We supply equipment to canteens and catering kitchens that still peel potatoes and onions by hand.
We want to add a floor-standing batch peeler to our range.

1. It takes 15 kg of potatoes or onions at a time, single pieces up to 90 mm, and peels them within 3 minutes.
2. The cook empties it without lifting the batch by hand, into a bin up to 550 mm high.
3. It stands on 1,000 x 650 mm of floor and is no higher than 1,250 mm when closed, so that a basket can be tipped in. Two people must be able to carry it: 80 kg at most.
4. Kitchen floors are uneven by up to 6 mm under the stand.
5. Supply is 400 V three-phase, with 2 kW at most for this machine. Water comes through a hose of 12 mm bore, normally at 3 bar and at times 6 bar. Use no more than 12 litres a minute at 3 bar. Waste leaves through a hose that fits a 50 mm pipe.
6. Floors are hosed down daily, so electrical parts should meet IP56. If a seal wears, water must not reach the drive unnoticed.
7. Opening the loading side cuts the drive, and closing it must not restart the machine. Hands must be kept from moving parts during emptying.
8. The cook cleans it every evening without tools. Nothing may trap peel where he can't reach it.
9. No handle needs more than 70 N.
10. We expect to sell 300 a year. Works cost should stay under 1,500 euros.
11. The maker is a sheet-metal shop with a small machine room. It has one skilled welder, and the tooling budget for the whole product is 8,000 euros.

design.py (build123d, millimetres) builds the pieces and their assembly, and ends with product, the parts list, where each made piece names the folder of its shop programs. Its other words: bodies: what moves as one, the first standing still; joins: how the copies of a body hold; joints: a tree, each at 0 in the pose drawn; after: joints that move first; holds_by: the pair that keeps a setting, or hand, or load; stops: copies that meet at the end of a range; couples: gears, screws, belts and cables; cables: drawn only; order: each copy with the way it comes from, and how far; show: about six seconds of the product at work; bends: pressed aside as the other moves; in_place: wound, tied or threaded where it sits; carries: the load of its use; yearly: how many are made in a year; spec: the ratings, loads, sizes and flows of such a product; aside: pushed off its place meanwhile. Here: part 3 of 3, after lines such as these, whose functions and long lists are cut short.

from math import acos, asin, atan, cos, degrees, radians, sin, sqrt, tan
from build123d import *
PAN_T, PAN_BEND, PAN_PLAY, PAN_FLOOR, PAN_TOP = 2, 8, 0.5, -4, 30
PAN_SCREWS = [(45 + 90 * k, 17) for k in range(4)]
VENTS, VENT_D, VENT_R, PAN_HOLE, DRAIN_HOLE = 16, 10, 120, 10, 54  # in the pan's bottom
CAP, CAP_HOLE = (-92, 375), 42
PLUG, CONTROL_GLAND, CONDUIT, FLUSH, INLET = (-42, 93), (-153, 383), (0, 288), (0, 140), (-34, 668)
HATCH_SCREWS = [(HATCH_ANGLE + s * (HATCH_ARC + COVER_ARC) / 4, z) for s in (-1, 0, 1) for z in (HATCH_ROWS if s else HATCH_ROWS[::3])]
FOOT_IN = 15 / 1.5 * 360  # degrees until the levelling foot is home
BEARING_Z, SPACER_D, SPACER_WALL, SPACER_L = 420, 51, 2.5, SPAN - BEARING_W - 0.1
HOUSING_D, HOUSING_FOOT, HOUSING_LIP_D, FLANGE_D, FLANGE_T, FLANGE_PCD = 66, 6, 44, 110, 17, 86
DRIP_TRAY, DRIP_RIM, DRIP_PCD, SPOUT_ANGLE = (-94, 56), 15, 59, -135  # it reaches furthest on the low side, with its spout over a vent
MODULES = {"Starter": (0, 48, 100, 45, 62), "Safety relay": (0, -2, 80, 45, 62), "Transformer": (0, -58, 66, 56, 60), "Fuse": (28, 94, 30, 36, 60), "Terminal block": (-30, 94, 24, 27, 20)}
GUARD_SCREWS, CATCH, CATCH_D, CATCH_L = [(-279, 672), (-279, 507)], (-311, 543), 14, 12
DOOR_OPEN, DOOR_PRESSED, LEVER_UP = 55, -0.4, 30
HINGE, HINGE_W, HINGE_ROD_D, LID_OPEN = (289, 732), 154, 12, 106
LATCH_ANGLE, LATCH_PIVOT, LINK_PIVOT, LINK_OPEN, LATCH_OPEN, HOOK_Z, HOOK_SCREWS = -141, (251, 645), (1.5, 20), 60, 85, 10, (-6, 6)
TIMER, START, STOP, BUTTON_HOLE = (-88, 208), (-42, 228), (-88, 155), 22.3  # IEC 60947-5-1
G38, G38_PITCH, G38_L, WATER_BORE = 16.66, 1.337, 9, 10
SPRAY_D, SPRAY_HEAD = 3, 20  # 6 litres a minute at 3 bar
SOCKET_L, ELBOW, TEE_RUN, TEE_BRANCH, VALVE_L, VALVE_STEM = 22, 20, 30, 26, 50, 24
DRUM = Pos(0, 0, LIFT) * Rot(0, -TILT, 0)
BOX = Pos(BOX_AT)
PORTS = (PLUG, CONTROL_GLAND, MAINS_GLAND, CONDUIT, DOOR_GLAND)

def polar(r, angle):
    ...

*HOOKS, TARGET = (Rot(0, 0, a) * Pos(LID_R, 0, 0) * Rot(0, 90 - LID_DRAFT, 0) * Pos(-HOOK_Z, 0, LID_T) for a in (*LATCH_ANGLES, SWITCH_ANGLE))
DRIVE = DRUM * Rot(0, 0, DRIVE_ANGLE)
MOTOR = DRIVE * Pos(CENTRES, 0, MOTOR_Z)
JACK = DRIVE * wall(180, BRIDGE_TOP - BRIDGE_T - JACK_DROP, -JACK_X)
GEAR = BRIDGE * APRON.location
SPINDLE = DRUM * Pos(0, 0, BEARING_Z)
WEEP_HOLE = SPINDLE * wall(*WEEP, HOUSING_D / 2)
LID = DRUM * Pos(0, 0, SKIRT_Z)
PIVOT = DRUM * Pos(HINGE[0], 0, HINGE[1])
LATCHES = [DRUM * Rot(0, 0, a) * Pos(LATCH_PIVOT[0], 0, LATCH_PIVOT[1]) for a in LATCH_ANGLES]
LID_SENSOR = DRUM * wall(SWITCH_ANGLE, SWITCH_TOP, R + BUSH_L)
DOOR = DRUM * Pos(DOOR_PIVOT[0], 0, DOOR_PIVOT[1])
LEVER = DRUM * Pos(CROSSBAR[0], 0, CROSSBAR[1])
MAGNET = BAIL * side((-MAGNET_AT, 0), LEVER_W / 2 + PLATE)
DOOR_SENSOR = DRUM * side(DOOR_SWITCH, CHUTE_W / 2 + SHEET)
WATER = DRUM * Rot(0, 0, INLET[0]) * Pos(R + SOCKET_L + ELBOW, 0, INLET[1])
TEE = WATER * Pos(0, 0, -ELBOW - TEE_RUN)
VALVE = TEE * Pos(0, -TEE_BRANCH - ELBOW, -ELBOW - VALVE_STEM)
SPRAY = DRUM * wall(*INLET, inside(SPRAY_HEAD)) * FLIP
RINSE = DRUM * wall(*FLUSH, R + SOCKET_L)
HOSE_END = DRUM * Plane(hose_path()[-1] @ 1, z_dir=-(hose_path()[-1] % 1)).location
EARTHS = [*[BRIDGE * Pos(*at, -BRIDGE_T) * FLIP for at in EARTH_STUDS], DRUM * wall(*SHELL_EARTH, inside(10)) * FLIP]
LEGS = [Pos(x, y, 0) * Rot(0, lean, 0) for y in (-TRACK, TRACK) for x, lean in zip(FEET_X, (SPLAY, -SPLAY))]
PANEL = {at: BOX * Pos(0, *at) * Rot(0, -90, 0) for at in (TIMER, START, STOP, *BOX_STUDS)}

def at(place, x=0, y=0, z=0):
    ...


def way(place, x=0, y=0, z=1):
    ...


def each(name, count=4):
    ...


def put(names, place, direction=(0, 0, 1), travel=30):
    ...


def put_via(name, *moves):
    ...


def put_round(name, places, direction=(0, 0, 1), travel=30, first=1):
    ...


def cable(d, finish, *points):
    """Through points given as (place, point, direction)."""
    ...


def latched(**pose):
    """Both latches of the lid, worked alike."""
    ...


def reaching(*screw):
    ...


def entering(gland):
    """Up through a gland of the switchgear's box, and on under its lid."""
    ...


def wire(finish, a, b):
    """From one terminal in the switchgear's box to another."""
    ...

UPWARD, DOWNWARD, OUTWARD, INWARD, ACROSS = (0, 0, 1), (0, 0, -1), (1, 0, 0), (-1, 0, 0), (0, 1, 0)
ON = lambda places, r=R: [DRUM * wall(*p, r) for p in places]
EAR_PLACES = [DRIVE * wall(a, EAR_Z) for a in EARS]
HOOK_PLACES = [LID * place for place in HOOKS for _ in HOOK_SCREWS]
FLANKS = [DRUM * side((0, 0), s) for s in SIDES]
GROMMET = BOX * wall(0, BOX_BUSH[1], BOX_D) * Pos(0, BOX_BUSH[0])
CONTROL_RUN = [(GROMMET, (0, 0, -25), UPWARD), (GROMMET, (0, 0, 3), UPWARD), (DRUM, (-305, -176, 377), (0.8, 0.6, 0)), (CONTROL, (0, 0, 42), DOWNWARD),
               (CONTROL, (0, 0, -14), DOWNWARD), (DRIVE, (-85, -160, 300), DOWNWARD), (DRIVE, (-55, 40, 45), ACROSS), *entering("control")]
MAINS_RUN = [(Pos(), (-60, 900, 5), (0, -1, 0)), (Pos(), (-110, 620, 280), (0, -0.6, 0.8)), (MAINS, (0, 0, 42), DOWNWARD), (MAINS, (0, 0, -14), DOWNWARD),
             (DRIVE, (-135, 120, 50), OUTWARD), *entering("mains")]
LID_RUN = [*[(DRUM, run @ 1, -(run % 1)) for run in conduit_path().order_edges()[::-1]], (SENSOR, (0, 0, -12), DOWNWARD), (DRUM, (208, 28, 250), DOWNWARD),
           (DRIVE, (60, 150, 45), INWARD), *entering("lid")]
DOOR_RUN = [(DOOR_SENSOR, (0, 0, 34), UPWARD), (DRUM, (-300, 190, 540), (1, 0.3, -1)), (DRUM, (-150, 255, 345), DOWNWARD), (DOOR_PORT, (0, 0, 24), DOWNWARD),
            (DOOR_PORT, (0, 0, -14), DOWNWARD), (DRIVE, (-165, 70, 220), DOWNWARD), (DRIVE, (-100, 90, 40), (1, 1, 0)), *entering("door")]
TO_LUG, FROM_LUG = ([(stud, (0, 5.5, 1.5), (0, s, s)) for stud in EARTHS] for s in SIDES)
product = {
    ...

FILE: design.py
    "bodies": {
        "frame": ["Shell-1"],
        "rotor": ["Motor shaft-1", "Small pulley-1", "Pulley washer-1", "Pulley screw-1"],
        "spindle": ["Shaft-1", *each("Bearing inner ring", 2), "Seal sleeve-1", "Slinger-1", "Drive pin-1", "Peeling disc-1", "Disc abrasive-1", "Disc knob-1",
                    "Key-1", "Big pulley-1", "Shaft washer-1", "Lock washer-1", "Shaft screw-1"],
        "lid": ["Lid-1", "Hinge leaf-1", *each("Leaf stud", 2), *each("Leaf washer", 2), *each("Leaf nut", 2), "Lid target-1", *each("Target screw", 2),
                *each("Latch hook", 2), *each("Hook screw"), *each("Skirt washer", 6), *each("Hook nut")],
        **{f"link {k}": [f"Latch link-{k}"] for k in (1, 2)},
        **{f"latch {k}": [f"Latch lever-{k}"] for k in (1, 2)},
        "door": ["Door-1", "Door abrasive-1", "Door seal-1", *each("Door cheek", 2), *each("Stop pin", 2)],
        "lever": ["Door lever-1", "Crossbar-1", *each("Lever washer", 2), *each("Wave washer", 2), *each("Lever screw", 2), "Door magnet-1", "Magnet nut-1"],
        "foot": ["Levelling foot-1"],
        "tap": ["Valve lever-1"],
        "knob": ["Timer knob-1"],
        "start": ["Start button-1"],
        "stop": ["Stop button-1"],
    },

    "joins": [
        *[[name, "Shell-1", "weld"] for name in ("Chamber floor-1", "Chute-1", "Near hinge cheek-1", "Far hinge cheek-1", *each("Socket", 2), "Rinse pipe-1",
                                                 *each("Latch base", 2), *each("Switch bush", 2))],  # TIG
        *[[a, b, "weld"] for a, b in (("Drain pipe-1", "Chamber floor-1"), ("Rinse pipe-1", "Chamber floor-1"), ("Rinse nozzle-1", "Chamber floor-1"),
                                      ("Near hoop-1", "Base pan-1"), ("Far hoop-1", "Base pan-1"), ("Anchor tab-1", "Near hoop-1"),
                                      ("Jack lug-1", "Motor bridge-1"), ("Near guard-1", "Far guard-1"))],  # TIG
        *[[f"Door cheek-{k}", to, "weld"] for k in (1, 2) for to in ("Door-1", f"Stop pin-{k}")],
        *[[rib, to, "weld"] for rib in each("Cross rib", 2) for to in ("Base pan-1", "Near hoop-1", "Far hoop-1")],
        *[["Stop bar-1", to, "weld"] for to in ("Near hinge cheek-1", "Far hinge cheek-1")],
        *[[name, into, "press"] for into, names in {  # nuts and studs clinch; plugs, cap, grommet, hose and conduit hold by ribs, fingers, barbs or claws
            "Shell-1": [*each("Shell nut"), *each("Cover nut", 10), "Earth stud-4", "Inspection cap-1"],
            "Near hoop-1": ["Foot plug-1", "Foot insert-1"],
            "Far hoop-1": ["Foot plug-2", "Foot plug-3"],
            "Shaft-1": [*each("Bearing inner ring", 2), "Seal sleeve-1", "Drive pin-1"],
            "Seal sleeve-1": ["Slinger-1"],
            "Bearing housing-1": each("Shaft seal", 2),
            "Motor bridge-1": [*each("Bridge nut"), *each("Earth stud", 3)],
            "Motor plate-1": each("Clamp nut"),
            "Hinge leaf-1": each("Leaf stud", 2),
            "Box tray-1": [*each("Tray nut", 3), *each("Hood stud", 2), "Lip nut-1", "Cable grommet-1"],
            "Valve-1": ["Hose-1"],
            "Conduit gland-1": ["Conduit-1"],
        }.items() for name in names],
        ["Rim seal-1", "Shell-1", "clamp"],  # the clip inside it is left out
        *[[name, "Hose-1", "clamp"] for name in each("Hose clamp", 2)],  # the second waits for the tap's hose tail
        *[[a, b, "glue"] for a, b in (("Door seal-1", "Door-1"), ("Cover seal-1", "Service cover-1"),
                                      ("Abrasive liner-1", "Shell-1"), ("Disc abrasive-1", "Peeling disc-1"), ("Door abrasive-1", "Door-1"))],
        ["Peeling disc-1", "Shaft-1", "rests"],  # the drive pin turns it, and it lifts out for washing
    ],

    "joints": [
        {"name": "motor", "type": "hinge", "on": "frame", "moves": "rotor", "at": at(MOTOR), "axis": way(DRUM)},
        {"name": "disc", "type": "hinge", "on": "frame", "moves": "spindle", "at": at(SPINDLE), "axis": way(DRUM)},
        *[{"name": f"link {k}", "type": "hinge", "on": "frame", "moves": f"link {k}", "at": at(place, LINK_PIVOT[0], 0, LINK_PIVOT[1]), "axis": way(place, 0, -1, 0), "range": [0, LINK_OPEN],
           "after": {f"latch {k}": LATCH_OPEN}, "holds_by": [f"Latch base-{k}", f"Latch link-{k}"]} for k, place in enumerate(LATCHES, 1)],
        *[{"name": f"latch {k}", "type": "hinge", "on": f"link {k}", "moves": f"latch {k}", "at": at(place), "axis": way(place, *ACROSS), "range": [0, LATCH_OPEN],
           "holds_by": [f"Latch link-{k}", f"Latch lever-{k}"]} for k, place in enumerate(LATCHES, 1)],
        {"name": "lid", "type": "hinge", "on": "frame", "moves": "lid", "at": at(PIVOT), "axis": ACROSS, "range": [0, LID_OPEN], "after": latched(latch=LATCH_OPEN), "holds_by": ["Latch lever-1", "Latch hook-1"]},  # open, it leans past upright on its stop
        {"name": "door", "type": "hinge", "on": "frame", "moves": "door", "at": at(DOOR), "axis": ACROSS, "range": [DOOR_PRESSED, DOOR_OPEN], "after": {"lever": LEVER_UP},
         "holds_by": ["Door lever-1", "Catch-1"]},  # it is held open by the lever's bar, which then stands above the guard, and falls shut
        {"name": "lever", "type": "hinge", "on": "door", "moves": "lever", "at": at(LEVER), "axis": ACROSS, "range": [0, LEVER_UP], "after": {"door": DOOR_PRESSED},
         "holds_by": ["Lever washer-1", "Door cheek-1"]},  # the seal gives while the noses pass their crest; freed, the wave washers keep it up
        {"name": "level", "type": "screw", "on": "frame", "moves": "foot", "at": at(LEGS[1]), "axis": way(LEGS[1]), "pitch": 1.5,
         "range": [0, FOOT_IN]},  # it also screws 15 further out, where the floor is lower
        {"name": "tap", "type": "hinge", "on": "frame", "moves": "tap", "at": at(VALVE), "axis": way(VALVE, *INWARD), "range": [0, 90], "holds_by": ["Valve-1", "Valve lever-1"]},
        {"name": "timer", "type": "hinge", "on": "frame", "moves": "knob", "at": at(PANEL[TIMER]), "axis": INWARD, "range": [0, 270], "holds_by": ["Timer-1", "Timer knob-1"]},
        {"name": "start", "type": "slide", "on": "frame", "moves": "start", "at": at(PANEL[START]), "axis": OUTWARD, "range": [0, 3]},
        {"name": "stop", "type": "slide", "on": "frame", "moves": "stop", "at": at(PANEL[STOP]), "axis": OUTWARD, "range": [0, 3]},
    ],
    "stops": [
        {"joint": "lid", "at": LID_OPEN, "between": ["Hinge leaf-1", "Stop bar-1"]},
        {"joint": "lid", "at": 0, "between": ["Lid-1", "Rim seal-1"]},
        {"joint": "door", "at": DOOR_OPEN, "between": ["Door cheek-1", "Shell-1"]},
        {"joint": "level", "at": FOOT_IN, "between": ["Levelling foot-1", "Foot insert-1"]},
        *[{"joint": "lever", "at": end, "between": ["Door lever-1", "Stop pin-1"]} for end in (0, LEVER_UP)],
    ],
    "bends": [["Door seal-1", "Shell-1"]],
    "couples": [{"follows": "disc", "drive": "motor", "between": ["Big pulley-1", "Small pulley-1"], "belt": "Belt-1"}],
    "cables": [
        # Mains, 4G1.5: it is wired to the building's fused isolator
        cable(10, "black rubber", *MAINS_RUN, reaching("Starter", 1, 1)),
        *[cable(3, colour, *MAINS_RUN[-2:], reaching("Starter", 1, row)) for colour, row in (("brown plastic", 0), ("grey plastic", 2))],
        cable(8, "black rubber", (MOTOR, (-120, 0, -110), INWARD), (DRIVE, (-7, 20, 150), DOWNWARD), (DRIVE, (-7, 85, 45), ACROSS), *entering("motor"),
              reaching("Starter", -1, 0)),
        # Mains, shell and motor each have an earth stud on the bridge
        cable(3, "green plastic", *MAINS_RUN[2:4], (DRIVE, (-100, 55, 120), (1, 0, 1)), (DRIVE, (5, 30, 310), UPWARD), TO_LUG[0]),
        cable(3, "green plastic", FROM_LUG[1], (DRIVE, (-150, 40, 230), (-1, 0, -0.5)), TO_LUG[3]),
        cable(3, "green plastic", FROM_LUG[2], (DRIVE, (5, 15, 305), (-0.3, 0, -1)), (MOTOR, (-120, 20, -110), OUTWARD)),
        # The 24 V supply, fused in both phases; it returns from the coil through the overload relay's contact
        *[wire(colour, ("Starter", 1, k), ("Fuse", 1, 2 * k)) for k, colour in enumerate(("brown plastic", "black plastic"))],
        *[wire(colour, ("Fuse", -1, 2 * k), ("Transformer", 1, 4 * k)) for k, colour in enumerate(("brown plastic", "black plastic"))],
        *[wire("white plastic", ("Transformer", -1, 0), to) for to in (("Starter", 1, 3), ("Safety relay", 1, 0))],
        *[wire("red plastic", ("Transformer", -1, 4), ("Safety relay", 1, row)) for row in (1, 2)],
        # The safety relay watches both contacts of the lid switch
        *[cable(d, colour, *LID_RUN, reaching("Safety relay", -1, row)) for row, (d, colour) in enumerate([(6, "grey plastic"), *[(2, "red plastic")] * 3])],
        # Plus, safety relay, stop, start, coil: for emptying, the disc runs while start is held
        wire("red plastic", ("Safety relay", 1, 3), ("Terminal block", 1, 0)),
        cable(10, "#a8683c plastic", (PANEL[STOP], (0, -5, -46), DOWNWARD), *CONTROL_RUN, reaching("Terminal block", -1, 0)),
        *[cable(2, "red plastic", (PANEL[STOP], (0, 5, -46), DOWNWARD), (PANEL[to], (0, -5, -46), UPWARD)) for to in (START, TIMER)],
        cable(2, "red plastic", (PANEL[START], (0, 5, -46), DOWNWARD), (BOX, (80, -60, 120), DOWNWARD), *CONTROL_RUN, reaching("Starter", -1, 3)),
        # Timer, door switch and holding contact bridge start: it runs on alone only with time set and the door shut and locked
        cable(2, "red plastic", (PANEL[TIMER], (0, 5, -46), DOWNWARD), (BOX, (80, -70, 120), DOWNWARD), *CONTROL_RUN, reaching("Terminal block", -1, 1)),
        cable(6, "grey plastic", *DOOR_RUN, reaching("Terminal block", 1, 1)),
        cable(2, "red plastic", *DOOR_RUN, reaching("Starter", -1, 2)),
        cable(8, "grey plastic", (TEE, (0, 0, -TEE_RUN - 10), DOWNWARD), (DRUM, (238, -130, 436), (0.1, 0.35, -1)), (DRUM, (268, -55, 280), (0.2, 0.5, -1)), (RINSE, (-28, 0, 22), OUTWARD)),
        cable(6, "white plastic", (WEEP_HOLE, (0, 0, 6), UPWARD), (DRUM, (0, -VENT_R, 420), DOWNWARD), (DRUM, (0, -VENT_R, PAN_FLOOR - 10), DOWNWARD)),
        cable(8, "white plastic", *[(DRUM, (*polar(VENT_R, SPOUT_ANGLE), z), DOWNWARD) for z in (BEARING_Z - HOUSING_FOOT - 8, PAN_FLOOR - 10)]),
    ],
    "order": [
        {"put": ["Shell-1"]},
        put("Rinse pipe-1", DRUM, INWARD),
        put("Chamber floor-1", DRUM, travel=320),  # the shell is drawn tight round it before the seam is welded
        put("Drain pipe-1", DRUM, DOWNWARD, 500),
        put("Rinse nozzle-1", DRUM),
        put("Chute-1", DRUM, INWARD, 60),
        put(["Near hinge cheek-1", "Far hinge cheek-1"], DRUM, OUTWARD, 60),
        put("Stop bar-1", DRUM, OUTWARD, 100),
        *put_round("Socket", ON([INLET, FLUSH])),
        put(each("Switch bush", 2), LID_SENSOR),
        *[put([f"Latch {part}-{k}" for part in ("base", "link", "lever")], place, OUTWARD) for k, place in enumerate(LATCHES, 1)],
        *put_round("Shell nut", ON(PAN_SCREWS), DOWNWARD),
        *put_round("Cover nut", ON(HATCH_SCREWS), DOWNWARD, 10),
        {"put": ["Abrasive liner-1"], "in_place": "poured"},
        put("Spray nozzle-1", SPRAY),
        {"group": "journals", "steps": [
            put("Shaft-1", DRUM),
            put(["Bearing inner ring-1", "Bearing outer ring-1"], DRUM, DOWNWARD, 60),
            put("Bearing spacer-1", DRUM, travel=120), put(["Bearing inner ring-2", "Bearing outer ring-2"], DRUM, travel=100),
            put("Seal sleeve-1", DRUM, travel=90), put("Key-1", DRUM, OUTWARD)]},
        {"group": "spindle", "steps": [
            put("Bearing housing-1", DRUM), put("@journals", DRUM, travel=120),
            *[put(name, DRUM, travel=90) for name in ("Circlip-1", *each("Shaft seal", 2), "Slinger-1")],
            put("Drive pin-1", DRUM, ACROSS, 70), put("Housing O-ring-1", DRUM, DOWNWARD, 100)]},
        put("@spindle", DRUM, travel=400),
        put(each("Housing screw"), DRUM, DOWNWARD),
        put("Weep nipple-1", WEEP_HOLE),
        put("Drip tray-1", DRUM, DOWNWARD, 450),
        put(each("Drip screw", 3), DRUM, DOWNWARD),
        *[put(name, DRUM, DOWNWARD, 450) for name in ("Big pulley-1", "Shaft washer-1", "Lock washer-1", "Shaft screw-1")],
        {"group": "motor", "steps": [
            put("Motor plate-1", DRUM), put(each("Clamp nut"), DRUM, DOWNWARD), put(["Motor-1", "Motor shaft-1"], DRUM, DOWNWARD, 80),
            put(each("Motor washer"), DRUM), put(each("Motor screw"), DRUM)]},
        {"group": "jack", "steps": [put("Jack screw-1", JACK), put("Jack nut-1", JACK, DOWNWARD, 40)]},
        {"group": "drive", "steps": [
            put("Motor bridge-1", DRUM), put("Jack lug-1", DRUM, DOWNWARD), *put_round("Bridge nut", EAR_PLACES, DOWNWARD, 10), put(each("Earth stud", 3), DRUM),
            *[put(each(name, 3), DRUM, DOWNWARD) for name in ("Earth lug", "Toothed washer", "Earth nut")],
            put("@motor", DRUM, DOWNWARD, 80), put(each("Clamp washer"), DRUM), put(each("Clamp screw"), DRUM), put("@jack", JACK),
            *[put(name, DRUM, travel=50) for name in ("Small pulley-1", "Pulley washer-1", "Pulley screw-1")],
            put("Switchgear box-1", GEAR), put(each("Apron screw"), GEAR, DOWNWARD, 20),
            put([f"{name}-1" for name in MODULES], GEAR, travel=80), put(each("Module screw", 10), GEAR, travel=80)]},
        put("@drive", DRUM, DOWNWARD, 430),
        *put_round("Bridge screw", EAR_PLACES),
        {"put": ["Belt-1"], "in_place": "wound"},  # laid on with the motor slid in; through the hatch the jack screw tightens it, and the clamp screws lock the plate
        *[put(name, place) for name, place in zip(("Blanking plug-1", "Cable gland-1", "Cable gland-2", "Conduit gland-1", "Switch gland-1", "Inspection cap-1"), ON([*PORTS, CAP]))],
        *[put_via(name, way(place, 0, 0, -16), way(place, 0, 30, -5), way(place, 420, 0, 0)) for name, place in zip(each("Lock nut", 5), ON(PORTS))],
        put("Earth stud-4", EARTHS[3], DOWNWARD),
        *[put_via(name, way(EARTHS[3], 0, 0, 14), way(DRUM, 0, 0, -250)) for name in ("Earth lug-4", "Toothed washer-4", "Earth nut-4")],
        {"group": "stand", "steps": [
            put("Base pan-1", DRUM), put(each("Cross rib", 2), DRUM, DOWNWARD), put("Near hoop-1", DRUM, (0, -1, 0), 60), put("Far hoop-1", DRUM, ACROSS, 60),
            put("Anchor tab-1", LEGS[0], OUTWARD, 40),
            *put_round("Foot plug", [LEGS[0], *LEGS[2:]], DOWNWARD), put("Foot insert-1", LEGS[1], DOWNWARD), put("Levelling foot-1", LEGS[1], DOWNWARD, 50)]},
        put("@stand", DRUM, DOWNWARD, 100),
        *put_round("Pan washer", ON(PAN_SCREWS)),
        *put_round("Pan screw", ON(PAN_SCREWS)),
        {"group": "door", "steps": [
            put("Door-1", DRUM), put(each("Door cheek", 2), DRUM, INWARD), *put_round("Stop pin", FLANKS),
            {"put": ["Door abrasive-1"], "in_place": "poured"}, put("Door seal-1", DRUM, OUTWARD),
            put("Door rod-1", DRUM, ACROSS, 220), *put_round("Door spacer", FLANKS),
            put("Crossbar-1", DRUM, ACROSS, 200), *put_round("Lever washer", FLANKS), *put_round("Wave washer", FLANKS), put("Door lever-1", DRUM, INWARD, 60),
            *put_round("Lever screw", FLANKS), put("Door magnet-1", MAGNET), put("Magnet nut-1", MAGNET, DOWNWARD)]},
        put("@door", DRUM, INWARD, 150),
        *put_round("Door screw", FLANKS),
        {"group": "door switch", "steps": [put("Door switch-1", DRUM), put("Switch nut-1", DOOR_SENSOR, travel=45)]},
        {"group": "guard", "steps": [put("Near guard-1", DRUM), put("Far guard-1", DRUM, ACROSS), put("@door switch", DOOR_SENSOR), put("Switch nut-2", DOOR_SENSOR, DOWNWARD)]},
        put("@guard", DRUM, INWARD, 120),
        *put_round("Guard screw", [f for f in FLANKS for _ in GUARD_SCREWS]),
        *[put_via(name, way(FLANKS[k // 2], 0, 0, -30), way(DRUM, -90, 0, 0), way(DRUM, 0, 0, 250)) for k, name in enumerate(each("Guard nut"))],
        *[put(each(name, 2), DRUM, (-0.6, 0, -0.8), 20) for name in ("Catch seat", "Catch")],
        *put_round("Catch washer", FLANKS),
        *put_round("Catch screw", FLANKS),
        {"group": "tray", "steps": [
            put("Box tray-1", BOX), put(each("Tray nut", 3), BOX, (0, -1, 0)), put(each("Hood stud", 2), BOX, OUTWARD), put("Lip nut-1", BOX), put("Cable grommet-1", GROMMET)]},
        put("@tray", BOX, (0, -1, 0)),
        put(each("Tray screw", 3), BOX, ACROSS),
        {"group": "hood", "steps": [
            put("Box hood-1", BOX),
            *[put(pair, BOX, INWARD, 60) for pair in (["Timer-1", "Timer knob-1"], ["Start switch-1", "Start button-1"], ["Stop switch-1", "Stop button-1"])],
            put(each("Panel nut", 3), BOX, OUTWARD, 60)]},
        put("@hood", BOX, INWARD, 130),
        *[put(each(name, 2), BOX, INWARD) for name in ("Hood washer", "Hood nut")],
        put("Hood screw-1", BOX, DOWNWARD),
        put("Elbow-1", WATER, OUTWARD), put("Tee-1", DRUM, DOWNWARD), put("Push fitting-1", DRUM, DOWNWARD), put("Elbow-2", WATER, (0, -1, 0)),
        put(["Valve-1", "Valve lever-1"], DRUM, DOWNWARD), put("Flush elbow-1", RINSE),
        {"group": "hose", "steps": [put("Hose-1", DRUM), put("Hose clamp-1", DRUM), put("Hose clamp-2", HOSE_END, DOWNWARD, 12)]},
        put("@hose", DRUM, DOWNWARD, 35),
        {"group": "disc", "steps": [put("Peeling disc-1", DRUM), {"put": ["Disc abrasive-1"], "in_place": "poured"}, put("Disc knob-1", DRUM)]},
        put("Rim seal-1", DRUM),
        put("@disc", DRUM, travel=300),
        put("Conduit-1", DRUM, OUTWARD, 40),
        put("Lid switch-1", DRUM), put(each("Switch screw", 2), LID_SENSOR, travel=40),
        put("Switchgear lid-1", GEAR, travel=120), put(each("Switchgear screw"), GEAR, travel=120),
        {"group": "cover", "steps": [put("Service cover-1", GEAR), put("Cover seal-1", GEAR, DOWNWARD)]},
        put("@cover", GEAR),
        *put_round("Cover screw", ON(HATCH_SCREWS)),
        {"group": "leaf", "steps": [put("Hinge leaf-1", DRUM), put(each("Leaf stud", 2), DRUM)]},
        {"group": "lid", "steps": [
            put("Lid-1", DRUM), put("@leaf", DRUM, travel=90),
            *[put(each(name, 2), DRUM, DOWNWARD, 50) for name in ("Leaf washer", "Leaf nut")], put("Hinge rod-1", DRUM, ACROSS, 170),
            *put_round("Latch hook", [LID * place for place in HOOKS]), put("Lid target-1", LID * TARGET),
            *put_round("Skirt washer", [LID * place for place in (*HOOKS, TARGET) for _ in HOOK_SCREWS], DOWNWARD, 8),
            *put_round("Hook screw", HOOK_PLACES, DOWNWARD, 12), *put_round("Hook nut", HOOK_PLACES), put(each("Target screw", 2), LID * TARGET, DOWNWARD, 12)]},
        {**put("@lid", DRUM, travel=90), "aside": {f"Latch lever-{k}": way(place, 15, 0, 0) for k, place in enumerate(LATCHES, 1)}},
        *put_round("Hinge screw", FLANKS),
    ],
    "show": [
        {"move": {**latched(link=LINK_OPEN, latch=LINK_OPEN - 10), "tap": 90}, "seconds": 0.3},
        {"move": latched(latch=LATCH_OPEN), "seconds": 0.2},
        {"move": {"lid": LID_OPEN}, "seconds": 0.9},
        {"move": {"lid": 0}, "seconds": 0.7},
        {"move": latched(latch=LINK_OPEN - 10), "seconds": 0.2},
        {"move": {**latched(link=0, latch=0), "tap": 0, "timer": 110}, "seconds": 0.4},
        {"move": {"start": 3}, "seconds": 0.2},
        {"move": {"start": 0, "motor": 3600, "timer": 0}, "seconds": 1.8, "steady": True},
        {"move": {"door": DOOR_PRESSED, "tap": 90}, "seconds": 0.2},
        {"move": {"lever": LEVER_UP}, "seconds": 0.3},
        {"move": {"door": DOOR_OPEN, "start": 3, "motor": 5400}, "seconds": 1.2},
    ],
    "carries": [{"on": ["Peeling disc-1"], "newtons": 300}],  # the batch is 15 kg, which fills 24 of the chamber's 41 litres; twice that, as it jumps on the humps
    "spec": {
        "size": [880, 560, 1132], "grams": 69000, "volts": 400, "watts": 1150,
        "loads": [{"joint": "disc", "newton_metres": 35}, {"in": "Hose-1", "bar": 6}],
        "flows": [{"of": "water", "bar": 6, "in": at(VALVE, 0, 0, -50), "out": out, "open": {"tap": 0}, "shut": {"tap": 90}, "bore": bore}
                  for out, bore in ((at(SPRAY, 0, 0, -G38_L - 3), 8), (at(SPRAY), SPRAY_D - 0.5))],
    },
}
